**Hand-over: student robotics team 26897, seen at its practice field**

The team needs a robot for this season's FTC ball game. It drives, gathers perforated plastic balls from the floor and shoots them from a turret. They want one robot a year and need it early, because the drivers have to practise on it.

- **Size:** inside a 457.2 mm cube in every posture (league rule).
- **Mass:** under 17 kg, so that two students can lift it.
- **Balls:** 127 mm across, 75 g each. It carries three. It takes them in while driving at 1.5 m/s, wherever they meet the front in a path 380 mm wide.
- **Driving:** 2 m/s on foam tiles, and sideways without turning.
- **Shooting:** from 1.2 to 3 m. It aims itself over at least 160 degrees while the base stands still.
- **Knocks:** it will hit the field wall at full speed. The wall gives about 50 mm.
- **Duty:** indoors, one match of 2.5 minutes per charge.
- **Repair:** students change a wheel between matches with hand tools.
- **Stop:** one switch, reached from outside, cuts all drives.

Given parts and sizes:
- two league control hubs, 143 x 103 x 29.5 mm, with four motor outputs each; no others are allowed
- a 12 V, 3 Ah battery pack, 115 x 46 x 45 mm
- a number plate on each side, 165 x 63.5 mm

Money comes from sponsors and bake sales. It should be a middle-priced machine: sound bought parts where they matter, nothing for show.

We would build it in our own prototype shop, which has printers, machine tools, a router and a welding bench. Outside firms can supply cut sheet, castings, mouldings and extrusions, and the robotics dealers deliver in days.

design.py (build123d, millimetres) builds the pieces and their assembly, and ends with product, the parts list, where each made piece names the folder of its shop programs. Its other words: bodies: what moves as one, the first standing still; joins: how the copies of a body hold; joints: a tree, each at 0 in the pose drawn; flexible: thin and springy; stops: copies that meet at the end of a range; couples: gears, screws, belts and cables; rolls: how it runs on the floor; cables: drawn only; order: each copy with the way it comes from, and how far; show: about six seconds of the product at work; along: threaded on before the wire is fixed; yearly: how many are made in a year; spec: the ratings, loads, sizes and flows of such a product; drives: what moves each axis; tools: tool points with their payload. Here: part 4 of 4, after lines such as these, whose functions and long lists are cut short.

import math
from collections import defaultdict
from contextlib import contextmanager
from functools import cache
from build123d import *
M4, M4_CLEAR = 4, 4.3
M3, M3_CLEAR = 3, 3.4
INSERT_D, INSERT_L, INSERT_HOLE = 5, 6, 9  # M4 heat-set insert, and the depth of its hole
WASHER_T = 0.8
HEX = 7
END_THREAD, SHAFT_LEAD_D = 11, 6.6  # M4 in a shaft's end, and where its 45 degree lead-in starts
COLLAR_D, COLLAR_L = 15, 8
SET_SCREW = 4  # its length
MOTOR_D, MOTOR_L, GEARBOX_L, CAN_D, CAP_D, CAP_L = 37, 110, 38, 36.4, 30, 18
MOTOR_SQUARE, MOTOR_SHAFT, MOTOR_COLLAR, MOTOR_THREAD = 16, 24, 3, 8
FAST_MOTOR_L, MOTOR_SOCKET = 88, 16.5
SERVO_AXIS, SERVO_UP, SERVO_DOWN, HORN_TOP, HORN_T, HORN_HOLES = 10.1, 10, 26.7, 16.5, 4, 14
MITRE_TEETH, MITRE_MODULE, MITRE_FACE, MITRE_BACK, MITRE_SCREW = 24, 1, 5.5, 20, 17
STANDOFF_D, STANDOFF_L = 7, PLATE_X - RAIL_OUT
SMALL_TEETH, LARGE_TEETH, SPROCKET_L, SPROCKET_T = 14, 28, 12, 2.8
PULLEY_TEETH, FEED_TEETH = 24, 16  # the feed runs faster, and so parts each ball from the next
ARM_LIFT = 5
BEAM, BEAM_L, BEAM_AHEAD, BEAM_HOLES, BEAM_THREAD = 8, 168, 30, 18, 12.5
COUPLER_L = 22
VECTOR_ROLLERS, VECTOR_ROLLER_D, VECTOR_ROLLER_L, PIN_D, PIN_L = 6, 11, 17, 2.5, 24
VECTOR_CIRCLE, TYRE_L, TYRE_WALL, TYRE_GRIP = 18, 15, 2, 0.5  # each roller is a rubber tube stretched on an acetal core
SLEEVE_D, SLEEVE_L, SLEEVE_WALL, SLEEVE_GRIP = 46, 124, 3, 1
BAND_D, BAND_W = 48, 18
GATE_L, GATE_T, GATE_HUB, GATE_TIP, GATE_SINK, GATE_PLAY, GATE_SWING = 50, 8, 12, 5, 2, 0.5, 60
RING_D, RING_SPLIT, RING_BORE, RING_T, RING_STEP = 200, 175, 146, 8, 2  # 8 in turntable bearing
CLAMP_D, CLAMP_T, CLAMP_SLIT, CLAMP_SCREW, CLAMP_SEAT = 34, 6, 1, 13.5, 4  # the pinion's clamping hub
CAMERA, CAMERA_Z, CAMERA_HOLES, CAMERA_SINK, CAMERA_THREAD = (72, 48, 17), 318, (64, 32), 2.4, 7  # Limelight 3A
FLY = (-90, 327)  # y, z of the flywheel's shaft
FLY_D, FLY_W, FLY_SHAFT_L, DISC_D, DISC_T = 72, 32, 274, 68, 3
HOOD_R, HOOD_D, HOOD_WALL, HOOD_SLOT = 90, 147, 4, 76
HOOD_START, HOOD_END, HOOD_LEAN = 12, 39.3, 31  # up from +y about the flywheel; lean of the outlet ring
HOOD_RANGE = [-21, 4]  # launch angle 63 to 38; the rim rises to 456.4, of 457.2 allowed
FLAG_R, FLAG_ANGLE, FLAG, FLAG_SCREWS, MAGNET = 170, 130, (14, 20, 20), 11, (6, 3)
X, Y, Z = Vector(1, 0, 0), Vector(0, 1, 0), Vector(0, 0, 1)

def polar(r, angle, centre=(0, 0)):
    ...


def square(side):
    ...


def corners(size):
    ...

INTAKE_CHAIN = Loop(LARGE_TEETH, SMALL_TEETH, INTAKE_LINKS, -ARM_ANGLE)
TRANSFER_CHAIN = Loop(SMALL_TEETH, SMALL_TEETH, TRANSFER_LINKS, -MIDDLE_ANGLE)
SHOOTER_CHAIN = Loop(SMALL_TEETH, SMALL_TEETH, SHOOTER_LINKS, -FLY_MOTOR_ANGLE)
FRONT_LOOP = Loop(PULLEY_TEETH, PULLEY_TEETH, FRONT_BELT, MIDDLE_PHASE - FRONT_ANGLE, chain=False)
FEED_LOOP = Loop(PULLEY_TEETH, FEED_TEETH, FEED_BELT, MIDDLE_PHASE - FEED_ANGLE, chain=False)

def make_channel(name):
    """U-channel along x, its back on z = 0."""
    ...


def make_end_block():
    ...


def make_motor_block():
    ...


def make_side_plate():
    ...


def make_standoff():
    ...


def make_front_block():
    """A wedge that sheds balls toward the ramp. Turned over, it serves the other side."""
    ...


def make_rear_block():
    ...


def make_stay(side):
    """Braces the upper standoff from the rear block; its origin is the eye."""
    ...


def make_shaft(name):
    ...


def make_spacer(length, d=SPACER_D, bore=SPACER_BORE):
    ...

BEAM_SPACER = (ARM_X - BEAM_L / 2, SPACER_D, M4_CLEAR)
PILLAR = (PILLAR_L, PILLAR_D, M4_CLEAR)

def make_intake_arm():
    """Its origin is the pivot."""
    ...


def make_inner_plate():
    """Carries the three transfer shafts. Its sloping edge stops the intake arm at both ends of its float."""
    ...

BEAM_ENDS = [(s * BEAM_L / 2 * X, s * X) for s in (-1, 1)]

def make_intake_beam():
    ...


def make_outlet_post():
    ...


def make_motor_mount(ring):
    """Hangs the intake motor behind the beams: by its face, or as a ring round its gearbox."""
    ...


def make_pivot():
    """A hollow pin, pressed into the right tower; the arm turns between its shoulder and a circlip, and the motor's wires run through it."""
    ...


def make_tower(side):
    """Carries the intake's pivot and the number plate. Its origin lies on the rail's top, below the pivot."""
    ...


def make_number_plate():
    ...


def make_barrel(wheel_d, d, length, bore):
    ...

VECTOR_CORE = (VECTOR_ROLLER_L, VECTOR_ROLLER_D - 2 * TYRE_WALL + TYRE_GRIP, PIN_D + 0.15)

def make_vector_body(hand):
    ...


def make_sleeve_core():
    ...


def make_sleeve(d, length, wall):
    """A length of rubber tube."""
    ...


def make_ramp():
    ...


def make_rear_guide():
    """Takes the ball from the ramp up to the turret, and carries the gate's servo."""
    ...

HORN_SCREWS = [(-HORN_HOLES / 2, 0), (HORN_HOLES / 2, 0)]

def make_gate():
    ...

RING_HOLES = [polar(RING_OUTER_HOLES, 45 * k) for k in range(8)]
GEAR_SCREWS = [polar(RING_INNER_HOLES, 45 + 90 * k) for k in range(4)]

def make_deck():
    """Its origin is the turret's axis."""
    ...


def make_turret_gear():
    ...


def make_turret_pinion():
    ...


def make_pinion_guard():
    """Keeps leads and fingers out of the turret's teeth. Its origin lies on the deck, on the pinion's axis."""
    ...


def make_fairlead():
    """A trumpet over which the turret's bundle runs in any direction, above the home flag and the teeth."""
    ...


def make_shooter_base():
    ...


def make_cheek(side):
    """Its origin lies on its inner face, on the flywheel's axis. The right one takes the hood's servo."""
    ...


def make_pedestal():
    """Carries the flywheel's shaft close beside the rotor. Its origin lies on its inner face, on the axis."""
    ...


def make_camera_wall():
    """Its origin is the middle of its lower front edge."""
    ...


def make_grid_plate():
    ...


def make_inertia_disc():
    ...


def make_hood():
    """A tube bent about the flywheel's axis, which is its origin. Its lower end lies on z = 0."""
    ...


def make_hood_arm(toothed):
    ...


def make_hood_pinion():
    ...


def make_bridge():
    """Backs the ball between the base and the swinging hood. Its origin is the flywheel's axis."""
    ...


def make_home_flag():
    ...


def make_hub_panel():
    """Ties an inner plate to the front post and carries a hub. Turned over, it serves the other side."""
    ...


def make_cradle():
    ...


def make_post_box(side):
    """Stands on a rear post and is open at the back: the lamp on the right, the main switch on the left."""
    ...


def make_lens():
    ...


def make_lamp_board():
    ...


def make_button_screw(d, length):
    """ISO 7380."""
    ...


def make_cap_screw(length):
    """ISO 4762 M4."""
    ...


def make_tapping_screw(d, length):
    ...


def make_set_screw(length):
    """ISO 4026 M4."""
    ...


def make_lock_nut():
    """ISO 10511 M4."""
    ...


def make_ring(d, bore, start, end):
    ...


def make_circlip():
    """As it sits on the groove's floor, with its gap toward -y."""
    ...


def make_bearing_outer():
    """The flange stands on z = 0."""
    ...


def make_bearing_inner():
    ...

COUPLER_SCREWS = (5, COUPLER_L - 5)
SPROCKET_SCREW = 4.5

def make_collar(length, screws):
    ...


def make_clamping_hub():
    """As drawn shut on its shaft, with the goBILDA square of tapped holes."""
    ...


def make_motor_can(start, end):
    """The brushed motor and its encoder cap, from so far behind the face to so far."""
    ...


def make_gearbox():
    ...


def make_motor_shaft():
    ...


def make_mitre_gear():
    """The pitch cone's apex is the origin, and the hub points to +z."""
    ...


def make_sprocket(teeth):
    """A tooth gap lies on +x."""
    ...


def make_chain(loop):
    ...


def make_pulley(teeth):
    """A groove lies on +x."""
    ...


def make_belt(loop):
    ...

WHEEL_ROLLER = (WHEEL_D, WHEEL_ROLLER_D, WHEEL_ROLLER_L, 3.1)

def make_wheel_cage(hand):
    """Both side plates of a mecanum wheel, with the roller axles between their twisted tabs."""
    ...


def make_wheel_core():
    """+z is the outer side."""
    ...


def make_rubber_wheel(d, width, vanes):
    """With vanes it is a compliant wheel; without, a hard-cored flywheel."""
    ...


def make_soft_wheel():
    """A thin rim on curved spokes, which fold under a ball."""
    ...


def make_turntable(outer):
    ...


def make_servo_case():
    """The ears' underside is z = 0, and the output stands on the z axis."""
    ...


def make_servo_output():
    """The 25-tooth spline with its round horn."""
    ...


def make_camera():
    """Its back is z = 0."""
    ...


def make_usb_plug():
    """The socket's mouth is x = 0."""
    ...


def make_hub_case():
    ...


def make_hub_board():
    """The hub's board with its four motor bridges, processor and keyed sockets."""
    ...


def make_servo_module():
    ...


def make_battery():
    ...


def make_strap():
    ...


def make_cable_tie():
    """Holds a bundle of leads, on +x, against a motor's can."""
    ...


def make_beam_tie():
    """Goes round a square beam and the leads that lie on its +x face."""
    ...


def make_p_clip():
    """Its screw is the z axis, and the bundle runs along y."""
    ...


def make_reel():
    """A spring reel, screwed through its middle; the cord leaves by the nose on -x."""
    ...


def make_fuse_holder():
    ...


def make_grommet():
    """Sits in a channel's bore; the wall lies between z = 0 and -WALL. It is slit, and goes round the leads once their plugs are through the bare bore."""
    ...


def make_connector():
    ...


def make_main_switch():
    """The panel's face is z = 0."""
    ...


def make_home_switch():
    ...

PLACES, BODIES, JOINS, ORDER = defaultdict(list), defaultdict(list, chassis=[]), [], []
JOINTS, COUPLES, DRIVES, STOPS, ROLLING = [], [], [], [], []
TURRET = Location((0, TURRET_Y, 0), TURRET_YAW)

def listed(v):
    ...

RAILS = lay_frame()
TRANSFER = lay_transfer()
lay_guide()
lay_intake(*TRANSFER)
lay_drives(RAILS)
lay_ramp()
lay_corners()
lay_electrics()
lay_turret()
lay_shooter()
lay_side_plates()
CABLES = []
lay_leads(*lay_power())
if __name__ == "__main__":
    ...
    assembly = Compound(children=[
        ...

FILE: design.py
        *[place * make_channel("Cross channel") for place in PLACES["Cross channel"]],  # Cross channel
        *[place * make_channel("Rear post") for place in PLACES["Rear post"]],  # Rear post
        *[place * make_channel("Front post") for place in PLACES["Front post"]],  # Front post
        *[place * make_channel("Top rail") for place in PLACES["Top rail"]],  # Top rail
        *[place * make_channel("Upright") for place in PLACES["Upright"]],  # Upright
        *[place * make_end_block() for place in PLACES["End block"]],  # End block
        *[place * make_motor_block() for place in PLACES["Motor block"]],  # Motor block
        *[place * make_side_plate() for place in PLACES["Side plate"]],  # Side plate
        *[place * make_inner_plate() for place in PLACES["Inner plate"]],  # Inner plate
        *[place * make_intake_arm() for place in PLACES["Intake arm"]],  # Intake arm
        *[place * make_standoff() for place in PLACES["Standoff"]],  # Standoff
        *[place * make_front_block() for place in PLACES["Front block"]],  # Front block
        *[place * make_rear_block() for place in PLACES["Rear block"]],  # Rear block
        *[place * make_stay(-1) for place in PLACES["Stay right"]],  # Stay right
        *[place * make_stay(1) for place in PLACES["Stay left"]],  # Stay left
        *[place * make_shaft("Axle") for place in PLACES["Axle"]],  # Axle
        *[place * make_shaft("Intake shaft") for place in PLACES["Intake shaft"]],  # Intake shaft
        *[place * make_shaft("Jackshaft") for place in PLACES["Jackshaft"]],  # Jackshaft
        *[place * make_shaft("Front shaft") for place in PLACES["Front shaft"]],  # Front shaft
        *[place * make_shaft("Middle shaft") for place in PLACES["Middle shaft"]],  # Middle shaft
        *[place * make_shaft("Feed shaft") for place in PLACES["Feed shaft"]],  # Feed shaft
        *[place * make_shaft("Flywheel shaft") for place in PLACES["Flywheel shaft"]],  # Flywheel shaft
        *[place * make_spacer(4) for place in PLACES["Spacer 4"]],  # Spacer 4
        *[place * make_spacer(6) for place in PLACES["Spacer 6"]],  # Spacer 6
        *[place * make_spacer(9) for place in PLACES["Spacer 9"]],  # Spacer 9
        *[place * make_spacer(12) for place in PLACES["Spacer 12"]],  # Spacer 12
        *[place * make_spacer(30) for place in PLACES["Spacer 30"]],  # Spacer 30
        *[place * make_spacer(*BEAM_SPACER) for place in PLACES["Beam spacer"]],  # Beam spacer
        *[place * make_spacer(*PILLAR) for place in PLACES["Pillar"]],  # Pillar
        *[place * make_intake_beam() for place in PLACES["Intake beam"]],  # Intake beam
        *[place * make_outlet_post() for place in PLACES["Outlet post"]],  # Outlet post
        *[place * make_motor_mount(False) for place in PLACES["Intake motor mount"]],  # Intake motor mount
        *[place * make_motor_mount(True) for place in PLACES["Intake motor ring"]],  # Intake motor ring
        *[place * make_pivot() for place in PLACES["Pivot"]],  # Pivot
        *[place * make_tower(-1) for place in PLACES["Tower right"]],  # Tower right
        *[place * make_tower(1) for place in PLACES["Tower left"]],  # Tower left
        *[place * make_number_plate() for place in PLACES["Number plate"]],  # Number plate
        *[place * make_vector_body(-1) for place in PLACES["Vector body right"]],  # Vector body right
        *[place * make_vector_body(1) for place in PLACES["Vector body left"]],  # Vector body left
        *[place * make_spacer(*VECTOR_CORE) for place in PLACES["Vector roller"]],  # Vector roller
        *[place * make_sleeve(VECTOR_ROLLER_D, TYRE_L, TYRE_WALL) for place in PLACES["Roller tyre"]],  # Roller tyre
        *[place * make_sleeve_core() for place in PLACES["Sleeve core"]],  # Sleeve core
        *[place * make_sleeve(SLEEVE_D, SLEEVE_L, SLEEVE_WALL) for place in PLACES["Sleeve"]],  # Sleeve
        *[place * make_ramp() for place in PLACES["Ramp"]],  # Ramp
        *[place * make_rear_guide() for place in PLACES["Rear guide"]],  # Rear guide
        *[place * make_gate() for place in PLACES["Gate"]],  # Gate
        *[place * make_deck() for place in PLACES["Deck"]],  # Deck
        *[place * make_turret_gear() for place in PLACES["Turret gear"]],  # Turret gear
        *[place * make_turret_pinion() for place in PLACES["Turret pinion"]],  # Turret pinion
        *[place * make_pinion_guard() for place in PLACES["Pinion guard"]],  # Pinion guard
        *[place * make_fairlead() for place in PLACES["Fairlead"]],  # Fairlead
        *[place * make_pedestal() for place in PLACES["Pedestal"]],  # Pedestal
        *[place * make_shooter_base() for place in PLACES["Shooter base"]],  # Shooter base
        *[place * make_cheek(-1) for place in PLACES["Cheek right"]],  # Cheek right
        *[place * make_cheek(1) for place in PLACES["Cheek left"]],  # Cheek left
        *[place * make_camera_wall() for place in PLACES["Camera wall"]],  # Camera wall
        *[place * make_grid_plate() for place in PLACES["Grid plate"]],  # Grid plate
        *[place * make_inertia_disc() for place in PLACES["Inertia disc"]],  # Inertia disc
        *[place * make_hood() for place in PLACES["Hood"]],  # Hood
        *[place * make_hood_arm(True) for place in PLACES["Hood sector"]],  # Hood sector

        *[place * make_hood_arm(False) for place in PLACES["Hood arm"]],  # Hood arm
        *[place * make_hood_pinion() for place in PLACES["Hood pinion"]],  # Hood pinion
        *[place * make_bridge() for place in PLACES["Ball bridge"]],  # Ball bridge
        *[place * make_home_flag() for place in PLACES["Home flag"]],  # Home flag
        *[place * make_hub_panel() for place in PLACES["Hub panel"]],  # Hub panel
        *[place * make_cradle() for place in PLACES["Battery cradle"]],  # Battery cradle
        *[place * make_post_box(-1) for place in PLACES["Lamp box"]],  # Lamp box
        *[place * make_post_box(1) for place in PLACES["Switch box"]],  # Switch box
        *[place * make_lens() for place in PLACES["Lens"]],  # Lens
        *[place * make_lamp_board() for place in PLACES["Lamp board"]],  # Lamp board
        *[place * make_lock_nut() for place in PLACES["Lock nut"]],  # Lock nut
        *[place * make_ring(9, M4_CLEAR, 0, WASHER_T) for place in PLACES["Washer"]],  # Washer
        *[place * make_ring(INSERT_D, M4, -INSERT_L, 0) for place in PLACES["Insert"]],  # Insert
        *[place * make_set_screw(SET_SCREW) for place in PLACES["Set screw"]],  # Set screw
        *[place * make_ring(M4, 0, -16, 0) for place in PLACES["Stud"]],  # Stud
        *[place * make_ring(PIN_D, 0, 0, PIN_L) for place in PLACES["Roller pin"]],  # Roller pin
        *[place * make_button_screw(4, 8) for place in PLACES["Locking screw"]],  # Locking screw
        *[place * make_ring(MAGNET[0], 0, 0, MAGNET[1]) for place in PLACES["Magnet"]],  # Magnet
        *[place * make_circlip() for place in PLACES["Circlip"]],  # Circlip
        *[place * make_bearing_outer() for place in PLACES["Bearing outer ring"]],  # Bearing outer ring
        *[place * make_bearing_inner() for place in PLACES["Bearing inner ring"]],  # Bearing inner ring
        *[place * make_collar(COLLAR_L, (COLLAR_L / 2,)) for place in PLACES["Collar"]],  # Collar
        *[place * make_collar(COUPLER_L, COUPLER_SCREWS) for place in PLACES["Coupler"]],  # Coupler
        *[place * make_gearbox() for place in PLACES["Drive motor gearbox"]],  # Drive motor gearbox
        *[place * make_motor_can(GEARBOX_L, MOTOR_L) for place in PLACES["Drive motor can"]],  # Drive motor can
        *[place * make_motor_shaft() for place in PLACES["Drive motor shaft"]],  # Drive motor shaft
        *[place * make_gearbox() for place in PLACES["Turret motor gearbox"]],  # Turret motor gearbox
        *[place * make_motor_can(GEARBOX_L, MOTOR_L) for place in PLACES["Turret motor can"]],  # Turret motor can
        *[place * make_motor_shaft() for place in PLACES["Turret motor shaft"]],  # Turret motor shaft
        *[place * make_motor_can(0, FAST_MOTOR_L) for place in PLACES["Flywheel motor can"]],  # Flywheel motor can
        *[place * make_motor_shaft() for place in PLACES["Flywheel motor shaft"]],  # Flywheel motor shaft
        *[place * make_mitre_gear() for place in PLACES["Mitre gear"]],  # Mitre gear
        *[place * make_sprocket(SMALL_TEETH) for place in PLACES["Sprocket 14"]],  # Sprocket 14
        *[place * make_sprocket(LARGE_TEETH) for place in PLACES["Sprocket 28"]],  # Sprocket 28
        *[place * make_chain(INTAKE_CHAIN) for place in PLACES["Intake chain"]],  # Intake chain
        *[place * make_chain(TRANSFER_CHAIN) for place in PLACES["Transfer chain"]],  # Transfer chain
        *[place * make_chain(SHOOTER_CHAIN) for place in PLACES["Shooter chain"]],  # Shooter chain
        *[place * make_pulley(PULLEY_TEETH) for place in PLACES["Pulley 24"]],  # Pulley 24
        *[place * make_pulley(FEED_TEETH) for place in PLACES["Pulley 16"]],  # Pulley 16
        *[place * make_cable_tie() for place in PLACES["Cable tie"]],  # Cable tie
        *[place * make_beam_tie() for place in PLACES["Beam tie"]],  # Beam tie
        *[place * make_p_clip() for place in PLACES["P-clip"]],  # P-clip
        *[place * make_reel() for place in PLACES["Reel"]],  # Reel
        *[place * make_clamping_hub() for place in PLACES["Clamping hub"]],  # Clamping hub
        *[place * make_usb_plug() for place in PLACES["USB plug"]],  # USB plug
        *[place * make_belt(FRONT_LOOP) for place in PLACES["Front belt"]],  # Front belt
        *[place * make_belt(FEED_LOOP) for place in PLACES["Feed belt"]],  # Feed belt
        *[place * make_wheel_core() for place in PLACES["Wheel core"]],  # Wheel core
        *[place * make_wheel_cage(1) for place in PLACES["Wheel cage right"]],  # Wheel cage right
        *[place * make_wheel_cage(-1) for place in PLACES["Wheel cage left"]],  # Wheel cage left
        *[place * make_barrel(*WHEEL_ROLLER) for place in PLACES["Wheel roller"]],  # Wheel roller
        *[place * make_rubber_wheel(BAND_D, BAND_W, 8) for place in PLACES["Compliant wheel 48"]],  # Compliant wheel 48
        *[place * make_soft_wheel() for place in PLACES["Compliant wheel 64"]],  # Compliant wheel 64
        *[place * make_rubber_wheel(FLY_D, FLY_W, 0) for place in PLACES["Flywheel"]],  # Flywheel
        *[place * make_turntable(True) for place in PLACES["Turntable outer ring"]],  # Turntable outer ring
        *[place * make_turntable(False) for place in PLACES["Turntable inner ring"]],  # Turntable inner ring
        *[place * make_servo_case() for place in PLACES["Servo case"]],  # Servo case
        *[place * make_servo_output() for place in PLACES["Servo output"]],  # Servo output
        *[place * make_camera() for place in PLACES["Camera"]],  # Camera
        *[place * make_hub_case() for place in PLACES["Control hub case"]],  # Control hub case
        *[place * make_hub_board() for place in PLACES["Control hub board"]],  # Control hub board
        *[place * make_hub_case() for place in PLACES["Expansion hub case"]],  # Expansion hub case
        *[place * make_hub_board() for place in PLACES["Expansion hub board"]],  # Expansion hub board
        *[place * make_servo_module() for place in PLACES["Servo module"]],  # Servo module
        *[place * make_battery() for place in PLACES["Battery"]],  # Battery
        *[place * make_strap() for place in PLACES["Battery strap"]],  # Battery strap
        *[place * make_fuse_holder() for place in PLACES["Fuse holder"]],  # Fuse holder
        *[place * make_main_switch() for place in PLACES["Main switch"]],  # Main switch
        *[place * make_grommet() for place in PLACES["Grommet"]],  # Grommet
        *[place * make_connector() for place in PLACES["Connector"]],  # Connector
        *[place * make_home_switch() for place in PLACES["Home switch"]],  # Home switch
        *[place * make_button_screw(3, 8) for place in PLACES["Button screw M3x8"]],  # Button screw M3x8
        *[place * make_button_screw(3, 10) for place in PLACES["Button screw M3x10"]],  # Button screw M3x10
        *[place * make_button_screw(4, 8) for place in PLACES["Button screw M4x8"]],  # Button screw M4x8
        *[place * make_button_screw(4, 10) for place in PLACES["Button screw M4x10"]],  # Button screw M4x10
        *[place * make_button_screw(4, 12) for place in PLACES["Button screw M4x12"]],  # Button screw M4x12
        *[place * make_button_screw(4, 14) for place in PLACES["Button screw M4x14"]],  # Button screw M4x14
        *[place * make_button_screw(4, 16) for place in PLACES["Button screw M4x16"]],  # Button screw M4x16
        *[place * make_button_screw(4, 20) for place in PLACES["Button screw M4x20"]],  # Button screw M4x20
        *[place * make_button_screw(4, 25) for place in PLACES["Button screw M4x25"]],  # Button screw M4x25
        *[place * make_button_screw(4, 45) for place in PLACES["Button screw M4x45"]],  # Button screw M4x45
        *[place * make_cap_screw(6) for place in PLACES["Cap screw M4x6"]],  # Cap screw M4x6
        *[place * make_cap_screw(10) for place in PLACES["Cap screw M4x10"]],  # Cap screw M4x10
        *[place * make_cap_screw(30) for place in PLACES["Cap screw M4x30"]],  # Cap screw M4x30
        *[place * make_cap_screw(80) for place in PLACES["Cap screw M4x80"]],  # Cap screw M4x80
        *[place * make_tapping_screw(2.2, 6.5) for place in PLACES["Tapping screw 2.2x6.5"]],  # Tapping screw 2.2x6.5
        *[place * make_tapping_screw(2.9, 9.5) for place in PLACES["Tapping screw 2.9x9.5"]],  # Tapping screw 2.9x9.5
        *[place * make_tapping_screw(2.9, 13) for place in PLACES["Tapping screw 2.9x13"]],  # Tapping screw 2.9x13
        *[place * make_tapping_screw(3.5, 9.5) for place in PLACES["Tapping screw 3.5x9.5"]],  # Tapping screw 3.5x9.5
    ])


def made(folder, material, finish):
    return {"folder": folder, "material": material, "finish": finish}


def unit(name, material, finish, grams, threaded=None):
    return {"bought": name, "material": material, "finish": finish, "grams": grams} | ({"threads": threaded} if threaded else {})


def threads(points, start, end, d=M4, male=False):
    return [{"male": male, "d": d, "pitch": 0.7 if d == M4 else 0.5, "from": [*p, start], "to": [*p, end]} for p in points]


def end_thread(at, out, depth, d=M4):
    return threads([(0, 0)], 0, 0, d)[0] | {"from": listed(at), "to": listed(at - out * depth)}


def hub_threads(d, *heights):
    return [{"male": False, "d": M4, "pitch": 0.7, "from": [d / 2, 0, z], "to": [HEX / 2, 0, z]} for z in heights]


ALU, SHEET, STAINLESS, PETG, ACETAL = "aluminium 6061-T6", "aluminium 5052-H32", "stainless steel 303", "PETG", "acetal (POM)"
BRIGHT, BLACK_ALU, BLACK, GREEN = "aluminium", "black anodised aluminium", "#19191b plastic", "#12903a plastic"
BEARING = "flanged ball bearing 14 x 5, 7 mm hexagon bore"
DRIVE_MOTOR = "planetary gear motor 37 mm, 13.7:1, 12 V, 435 rpm, 1.83 N m and 9.2 A at stall, encoder"
TURRET_MOTOR = "planetary gear motor 37 mm, 19.2:1, 12 V, 312 rpm, 2.38 N m and 9.2 A at stall, encoder"
FLYWHEEL_MOTOR = "dc motor 37 mm, 12 V, 6000 rpm, 0.144 N m and 9.2 A at stall, encoder"
MECANUM = "mecanum wheel 104 mm, handed set, 7 mm hexagon bore"
TURNTABLE = "turntable ball bearing 200 x 146"
SERVO = "standard-size servo with round aluminium horn, 6 V 2.5 A, 180 deg, 2 N m"
CONTROL_HUB, EXPANSION_HUB = (f"REV {name} Hub, controller 12 V 20 A, four motor ports, six servo ports" for name in ("Control", "Expansion"))
FACE_THREADS = threads(square(MOTOR_SQUARE), 0, -MOTOR_THREAD)
SHAFT_THREAD = threads([(0, 0)], MOTOR_SHAFT, MOTOR_SHAFT - END_THREAD)

product = {
    "name": "FTC competition robot with turret shooter",
    "yearly": 1,
    "pieces": {
        "Side rail": unit("goBILDA 1120 U-channel 48 x 48, 17 hole, sawn to 384", "aluminium", BRIGHT, 272),
        "Cross channel": unit("goBILDA 1120 U-channel 48 x 48, 9 hole, 240 long", "aluminium", BRIGHT, 168),
        "Rear post": unit("goBILDA 1120 U-channel 48 x 48, 5 hole, sawn to 136", "aluminium", BRIGHT, 96),
        "Front post": unit("goBILDA 1121 low-side U-channel 48 x 12, 9 hole, sawn to 232", "aluminium", BRIGHT, 81),
        "Top rail": unit("goBILDA 1121 low-side U-channel 48 x 12, 5 hole, 144 long", "aluminium", BRIGHT, 51),
        "Upright": unit("goBILDA 1121 low-side U-channel 48 x 12, 5 hole, sawn to 140", "aluminium", BRIGHT, 49),
        "End block": made("end_block", ALU, BRIGHT),
        "Motor block": made("motor_block", ALU, BRIGHT),
        "Side plate": made("side_plate", "PC", "clear"),
        "Inner plate": made("inner_plate", "PC", "clear"),
        "Intake arm": made("intake_arm", "PC", "clear"),
        "Standoff": unit("round aluminium standoff 7 x 44, M4 in both ends", "aluminium", BRIGHT, 3.7, threads([(0, 0)], 0, END_THREAD) + threads([(0, 0)], STANDOFF_L, STANDOFF_L - END_THREAD)),
        "Front block": made("front_block", PETG, BLACK),
        "Rear block": made("rear_block", PETG, BLACK),
        "Stay right": made("stay_right", PETG, BLACK),
        "Stay left": made("stay_left", PETG, BLACK),
        "Axle": made("axle", STAINLESS, "stainless steel"),
        "Intake shaft": made("intake_shaft", STAINLESS, "stainless steel"),
        "Jackshaft": made("jackshaft", STAINLESS, "stainless steel"),
        "Front shaft": made("front_shaft", STAINLESS, "stainless steel"),
        "Middle shaft": made("middle_shaft", STAINLESS, "stainless steel"),
        "Feed shaft": made("feed_shaft", STAINLESS, "stainless steel"),
        "Flywheel shaft": made("flywheel_shaft", STAINLESS, "stainless steel"),
        "Spacer 4": made("spacer_4", ALU, BRIGHT),
        "Spacer 6": made("spacer_6", ALU, BRIGHT),
        "Spacer 9": made("spacer_9", ALU, BRIGHT),
        "Spacer 12": made("spacer_12", ALU, BRIGHT),
        "Spacer 30": made("spacer_30", ALU, BRIGHT),
        "Beam spacer": made("beam_spacer", ALU, BLACK_ALU),
        "Pillar": made("pillar", ALU, BRIGHT),
        "Intake beam": unit("goBILDA 1106 square beam 8 x 8 x 168, M4 in both ends", "aluminium", BRIGHT, 22, [end_thread(at, out, BEAM_THREAD) for at, out in BEAM_ENDS]),
        "Outlet post": made("outlet_post", ALU, BRIGHT),
        "Intake motor mount": made("intake_motor_mount", ALU, BRIGHT),
        "Intake motor ring": made("intake_motor_ring", ALU, BRIGHT),
        "Pivot": made("pivot", ALU, BRIGHT),
        "Tower right": made("tower_right", PETG, GREEN),
        "Tower left": made("tower_left", PETG, GREEN),
        "Number plate": made("number_plate", "acrylic", "#1226a8 plastic"),
        "Vector body right": made("vector_body_right", PETG, GREEN),
        "Vector body left": made("vector_body_left", PETG, GREEN),
        "Vector roller": made("vector_roller", ACETAL, BLACK),
        "Roller tyre": made("roller_tyre", "rubber", "black rubber"),
        "Sleeve core": made("sleeve_core", PETG, BLACK),
        "Sleeve": made("sleeve", "rubber", "black rubber"),
        "Ramp": made("ramp", PETG, GREEN),
        "Rear guide": made("rear_guide", PETG, GREEN),
        "Gate": made("gate", PETG, BLACK),
        "Deck": made("deck", SHEET, BLACK_ALU),
        "Turret gear": made("turret_gear", "PA12", BLACK),
        "Turret pinion": made("turret_pinion", "PA12", BLACK),
        "Pinion guard": made("pinion_guard", PETG, BLACK),
        "Fairlead": made("fairlead", PETG, BLACK),
        "Pedestal": made("pedestal", PETG, BLACK),
        "Shooter base": made("shooter_base", SHEET, BLACK_ALU),
        "Cheek right": made("cheek_right", PETG, BLACK),
        "Cheek left": made("cheek_left", PETG, BLACK),
        "Camera wall": made("camera_wall", PETG, BLACK),
        "Grid plate": unit("goBILDA 1116 grid plate, 5 x 17 hole, 40 x 136", "aluminium", BRIGHT, 28),
        "Inertia disc": made("inertia_disc", "stainless steel 304", "stainless steel"),
        "Hood": made("hood", PETG, BLACK),
        "Hood sector": made("hood_sector", PETG, BLACK),
        "Hood arm": made("hood_arm", PETG, BLACK),
        "Hood pinion": made("hood_pinion", PETG, BLACK),
        "Ball bridge": made("ball_bridge", SHEET, BRIGHT),
        "Home flag": made("home_flag", PETG, "dark grey plastic"),
        "Hub panel": made("hub_panel", PETG, BLACK),
        "Battery cradle": made("battery_cradle", PETG, BLACK),
        "Lamp box": made("lamp_box", PETG, BLACK),
        "Switch box": made("switch_box", PETG, BLACK),
        "Lens": made("lens", "acrylic", "#35f060 plastic"),
        "Lamp board": made("lamp_board", "FR4", "green plastic"),
        "Lock nut": {"bought": "ISO10511 M4"},
        "Washer": {"bought": "ISO7089 M4"},
        "Insert": {"bought": "INSERT M4x6"},
        "Set screw": {"bought": "ISO4026 M4x4"},
        "Stud": {"bought": "ROD M4x16"},
        "Roller pin": unit("steel pin 2.5 x 24, grooved at one end", "steel", "steel", 0.9),
        "Locking screw": unit("button head screw M4 x 8 with nylon locking patch", "steel", "steel", 1.2, threads([(0, 0)], 0, -8, male=True)),
        "Magnet": {"bought": "MAGNET 6x3"},
        "Circlip": unit("shaft circlip DIN 471 14 x 1, groove 13.4 x 1.1", "spring steel", "blackened spring steel", 0.65),
        "Bearing outer ring": unit(BEARING, "bearing steel", "steel", 2.5),
        "Bearing inner ring": unit(BEARING, "bearing steel", "steel", 1.5),
        "Collar": unit("set screw collar, 7 mm hexagon bore", "aluminium", BRIGHT, 3, hub_threads(COLLAR_D, COLLAR_L / 2)),
        "Coupler": unit("shaft coupler, 7 mm hexagon bore", "steel", "blackened steel", 22, hub_threads(COLLAR_D, *COUPLER_SCREWS)),
        "Drive motor gearbox": unit(DRIVE_MOTOR, "steel", "steel", 170, FACE_THREADS),
        "Drive motor can": unit(DRIVE_MOTOR, "steel", "blackened steel", 250),
        "Drive motor shaft": unit(DRIVE_MOTOR, "stainless steel", "steel", 12, SHAFT_THREAD),
        "Turret motor gearbox": unit(TURRET_MOTOR, "steel", "steel", 170, FACE_THREADS),
        "Turret motor can": unit(TURRET_MOTOR, "steel", "blackened steel", 250),
        "Turret motor shaft": unit(TURRET_MOTOR, "stainless steel", "steel", 12, SHAFT_THREAD),
        "Flywheel motor can": unit(FLYWHEEL_MOTOR, "steel", "#4fae55 paint", 260, FACE_THREADS),
        "Flywheel motor shaft": unit(FLYWHEEL_MOTOR, "stainless steel", "steel", 12, SHAFT_THREAD),
        "Mitre gear": unit("mitre gear, module 1, 24 teeth, hardened, 7 mm hexagon bore", "steel", "blackened steel", 17, hub_threads(14, MITRE_SCREW)),
        "Sprocket 14": unit("sprocket 05B, 14 teeth, 7 mm hexagon bore", "steel", "steel", 28, hub_threads(COLLAR_D, SPROCKET_SCREW)),
        "Sprocket 28": unit("sprocket 05B, 28 teeth, 7 mm hexagon bore", "steel", "blackened steel", 86, hub_threads(COLLAR_D, SPROCKET_SCREW)),
        "Intake chain": unit("roller chain 05B-1, 52 pitches", "steel", "blackened steel", 75),
        "Transfer chain": unit("roller chain 05B-1, 34 pitches", "steel", "blackened steel", 49),
        "Shooter chain": unit("roller chain 05B-1, 64 pitches", "steel", "grey steel", 92),
        "Pulley 24": unit("timing pulley HTD 3M, 24 teeth, 7 mm hexagon bore", "aluminium", BRIGHT, 10),
        "Pulley 16": unit("timing pulley HTD 3M, 16 teeth, 7 mm hexagon bore", "aluminium", BRIGHT, 4),
        "Cable tie": unit("cable tie 4.8 x 200", "PA6", BLACK, 1) | {"flexible": True},
        "Beam tie": unit("cable tie 4.8 x 100", "PA6", BLACK, 0.5) | {"flexible": True},
        "P-clip": unit("nylon P-clip for a bundle of 9, M4 hole", "PA6", BLACK, 1),
        "Reel": unit("retractor reel 30 mm, 3 N, 600 mm cord with a ring", "ABS", BLACK, 14),
        "Clamping hub": unit("clamping hub, 7 mm hexagon bore, four M4 on a 16 mm square", "aluminium", BRIGHT, 11,
                             threads(square(MOTOR_SQUARE), CLAMP_T, 0) + [end_thread(Vector(CLAMP_SCREW, -CLAMP_SLIT / 2, CLAMP_T / 2), Y, 8, M3)]),
        "USB plug": unit("moulded USB-C plug of the camera's lead", "PVC", "#8e9094 plastic", 3),
        "Front belt": unit("timing belt HTD 3M, 9 wide, 213 long", "rubber", "black rubber", 4) | {"flexible": True},
        "Feed belt": unit("timing belt HTD 3M, 9 wide, 192 long", "rubber", "black rubber", 4) | {"flexible": True},
        "Wheel core": unit(MECANUM, "PA6-GF30", "#55565a plastic", 60),
        "Wheel cage right": unit(MECANUM, "steel", "#f2ae16 paint", 100),
        "Wheel cage left": unit(MECANUM, "steel", "#f2ae16 paint", 100),
        "Wheel roller": unit(MECANUM, "rubber", "black rubber", 7),
        "Compliant wheel 48": unit("compliant wheel 48 x 18, 7 mm hexagon bore", "rubber", "black rubber", 22),
        "Compliant wheel 64": unit("soft compliant wheel 64 x 28, 35 Shore A, rim and spokes 2 thick, 7 mm hexagon bore", "silicone", "black rubber", 31),
        "Flywheel": unit("wheel 72 x 32, rubber tread on a nylon core, 7 mm hexagon bore, four holes on a 16 mm square", "PA6", "#38383b rubber", 95),
        "Turntable outer ring": unit(TURNTABLE, "aluminium", BRIGHT, 165, threads(RING_HOLES, 0, RING_T)),
        "Turntable inner ring": unit(TURNTABLE, "aluminium", BRIGHT, 165, threads(GEAR_SCREWS, RING_STEP, RING_STEP + RING_T)),
        "Servo case": unit(SERVO, "PA6-GF30", BLACK, 57),
        "Servo output": unit(SERVO, "aluminium", BRIGHT, 4, threads(HORN_SCREWS, HORN_TOP, HORN_TOP - HORN_T, M3)),
        "Camera": unit("Limelight 3A smart camera, USB 5 V 4 W", "aluminium", "black paint", 90, threads(corners(CAMERA_HOLES), 0, CAMERA_THREAD)),
        "Control hub case": unit(CONTROL_HUB, "ABS", BLACK, 105),
        "Control hub board": unit(CONTROL_HUB, "FR4", "#d8d4c4 plastic", 105),
        "Expansion hub case": unit(EXPANSION_HUB, "ABS", BLACK, 105),
        "Expansion hub board": unit(EXPANSION_HUB, "FR4", "#d8d4c4 plastic", 105),
        "Servo module": unit("servo power module, 12 V in and through, six PWM inputs, 6 V 15 A out", "ABS", "#2c2d30 plastic", 65),
        "Battery": unit("NiMH battery pack 12 V 3 Ah", "NiMH cells in PVC", BLACK, 600),
        "Battery strap": unit("hook-and-loop strap 20 mm", "fabric", "black fabric", 4) | {"flexible": True},
        "Fuse holder": unit("blade fuse holder with 15 A fuse", "PVC", BLACK, 14),
        "Main switch": unit("snap-in rocker switch, 12 V 20 A", "PA6", BLACK, 6),
        "Grommet": unit("split rubber grommet 14 x 10, for a wall of 2.5", "rubber", "black rubber", 0.7),
        "Connector": unit("XT30 plug and socket, 15 A", "PA6", "#f2c21a plastic", 3),
        "Home switch": unit("magnetic limit switch 3.3 V", "ABS", BLACK, 4),
        "Button screw M3x8": {"bought": "ISO7380 M3x8"},
        "Button screw M3x10": {"bought": "ISO7380 M3x10"},
        "Button screw M4x8": {"bought": "ISO7380 M4x8"},
        "Button screw M4x10": {"bought": "ISO7380 M4x10"},
        "Button screw M4x12": {"bought": "ISO7380 M4x12"},
        "Button screw M4x14": {"bought": "ISO7380 M4x14"},
        "Button screw M4x16": {"bought": "ISO7380 M4x16"},
        "Button screw M4x20": {"bought": "ISO7380 M4x20"},
        "Button screw M4x25": {"bought": "ISO7380 M4x25"},
        "Button screw M4x45": {"bought": "ISO7380 M4x45"},
        "Cap screw M4x6": {"bought": "ISO4762 M4x6"},
        "Cap screw M4x10": {"bought": "ISO4762 M4x10"},
        "Cap screw M4x30": {"bought": "ISO4762 M4x30"},
        "Cap screw M4x80": {"bought": "ISO4762 M4x80"},
        "Tapping screw 2.2x6.5": {"bought": "TAPPING 2.2x6.5"},
        "Tapping screw 2.9x9.5": {"bought": "TAPPING 2.9x9.5"},
        "Tapping screw 2.9x13": {"bought": "TAPPING 2.9x13"},
        "Tapping screw 3.5x9.5": {"bought": "TAPPING 3.5x9.5"},
    },
    "bodies": dict(BODIES),
    "joins": JOINS,
    "joints": JOINTS,
    "stops": STOPS,
    "couples": COUPLES,
    "drives": DRIVES,
    "rolls": {"along": [0, -1, 0], "wheels": ROLLING},
    "tools": [{"on": "Hood-1", "at": listed((TURRET * Pos(0, *polar(HOOD_R, HOOD_END, FLY))).position), "payload_kg": 0.075}],  # one ball
    "cables": CABLES,
    "order": ORDER,
    "show": [
        {"move": {"roll": 300, "intake": 720, "intake arm": ARM_LIFT}, "seconds": 1.5},
        {"move": {"intake": 1440, "intake arm": 0, "turret": 70}, "seconds": 1.5},
        {"move": {"turret": 20, "hood": HOOD_RANGE[0], "flywheel": 720}, "seconds": 1},
        {"move": {"gate": GATE_SWING, "intake": 2160, "flywheel": 2160}, "seconds": 1, "steady": True},
        {"move": {"gate": 0, "hood": HOOD_RANGE[1], "turret": -40, "flywheel": 2880, "roll": 100}, "seconds": 1.5},
    ],
    "spec": {"grams": 12700, "volts": 12, "size": [434, 448, 449]},
}
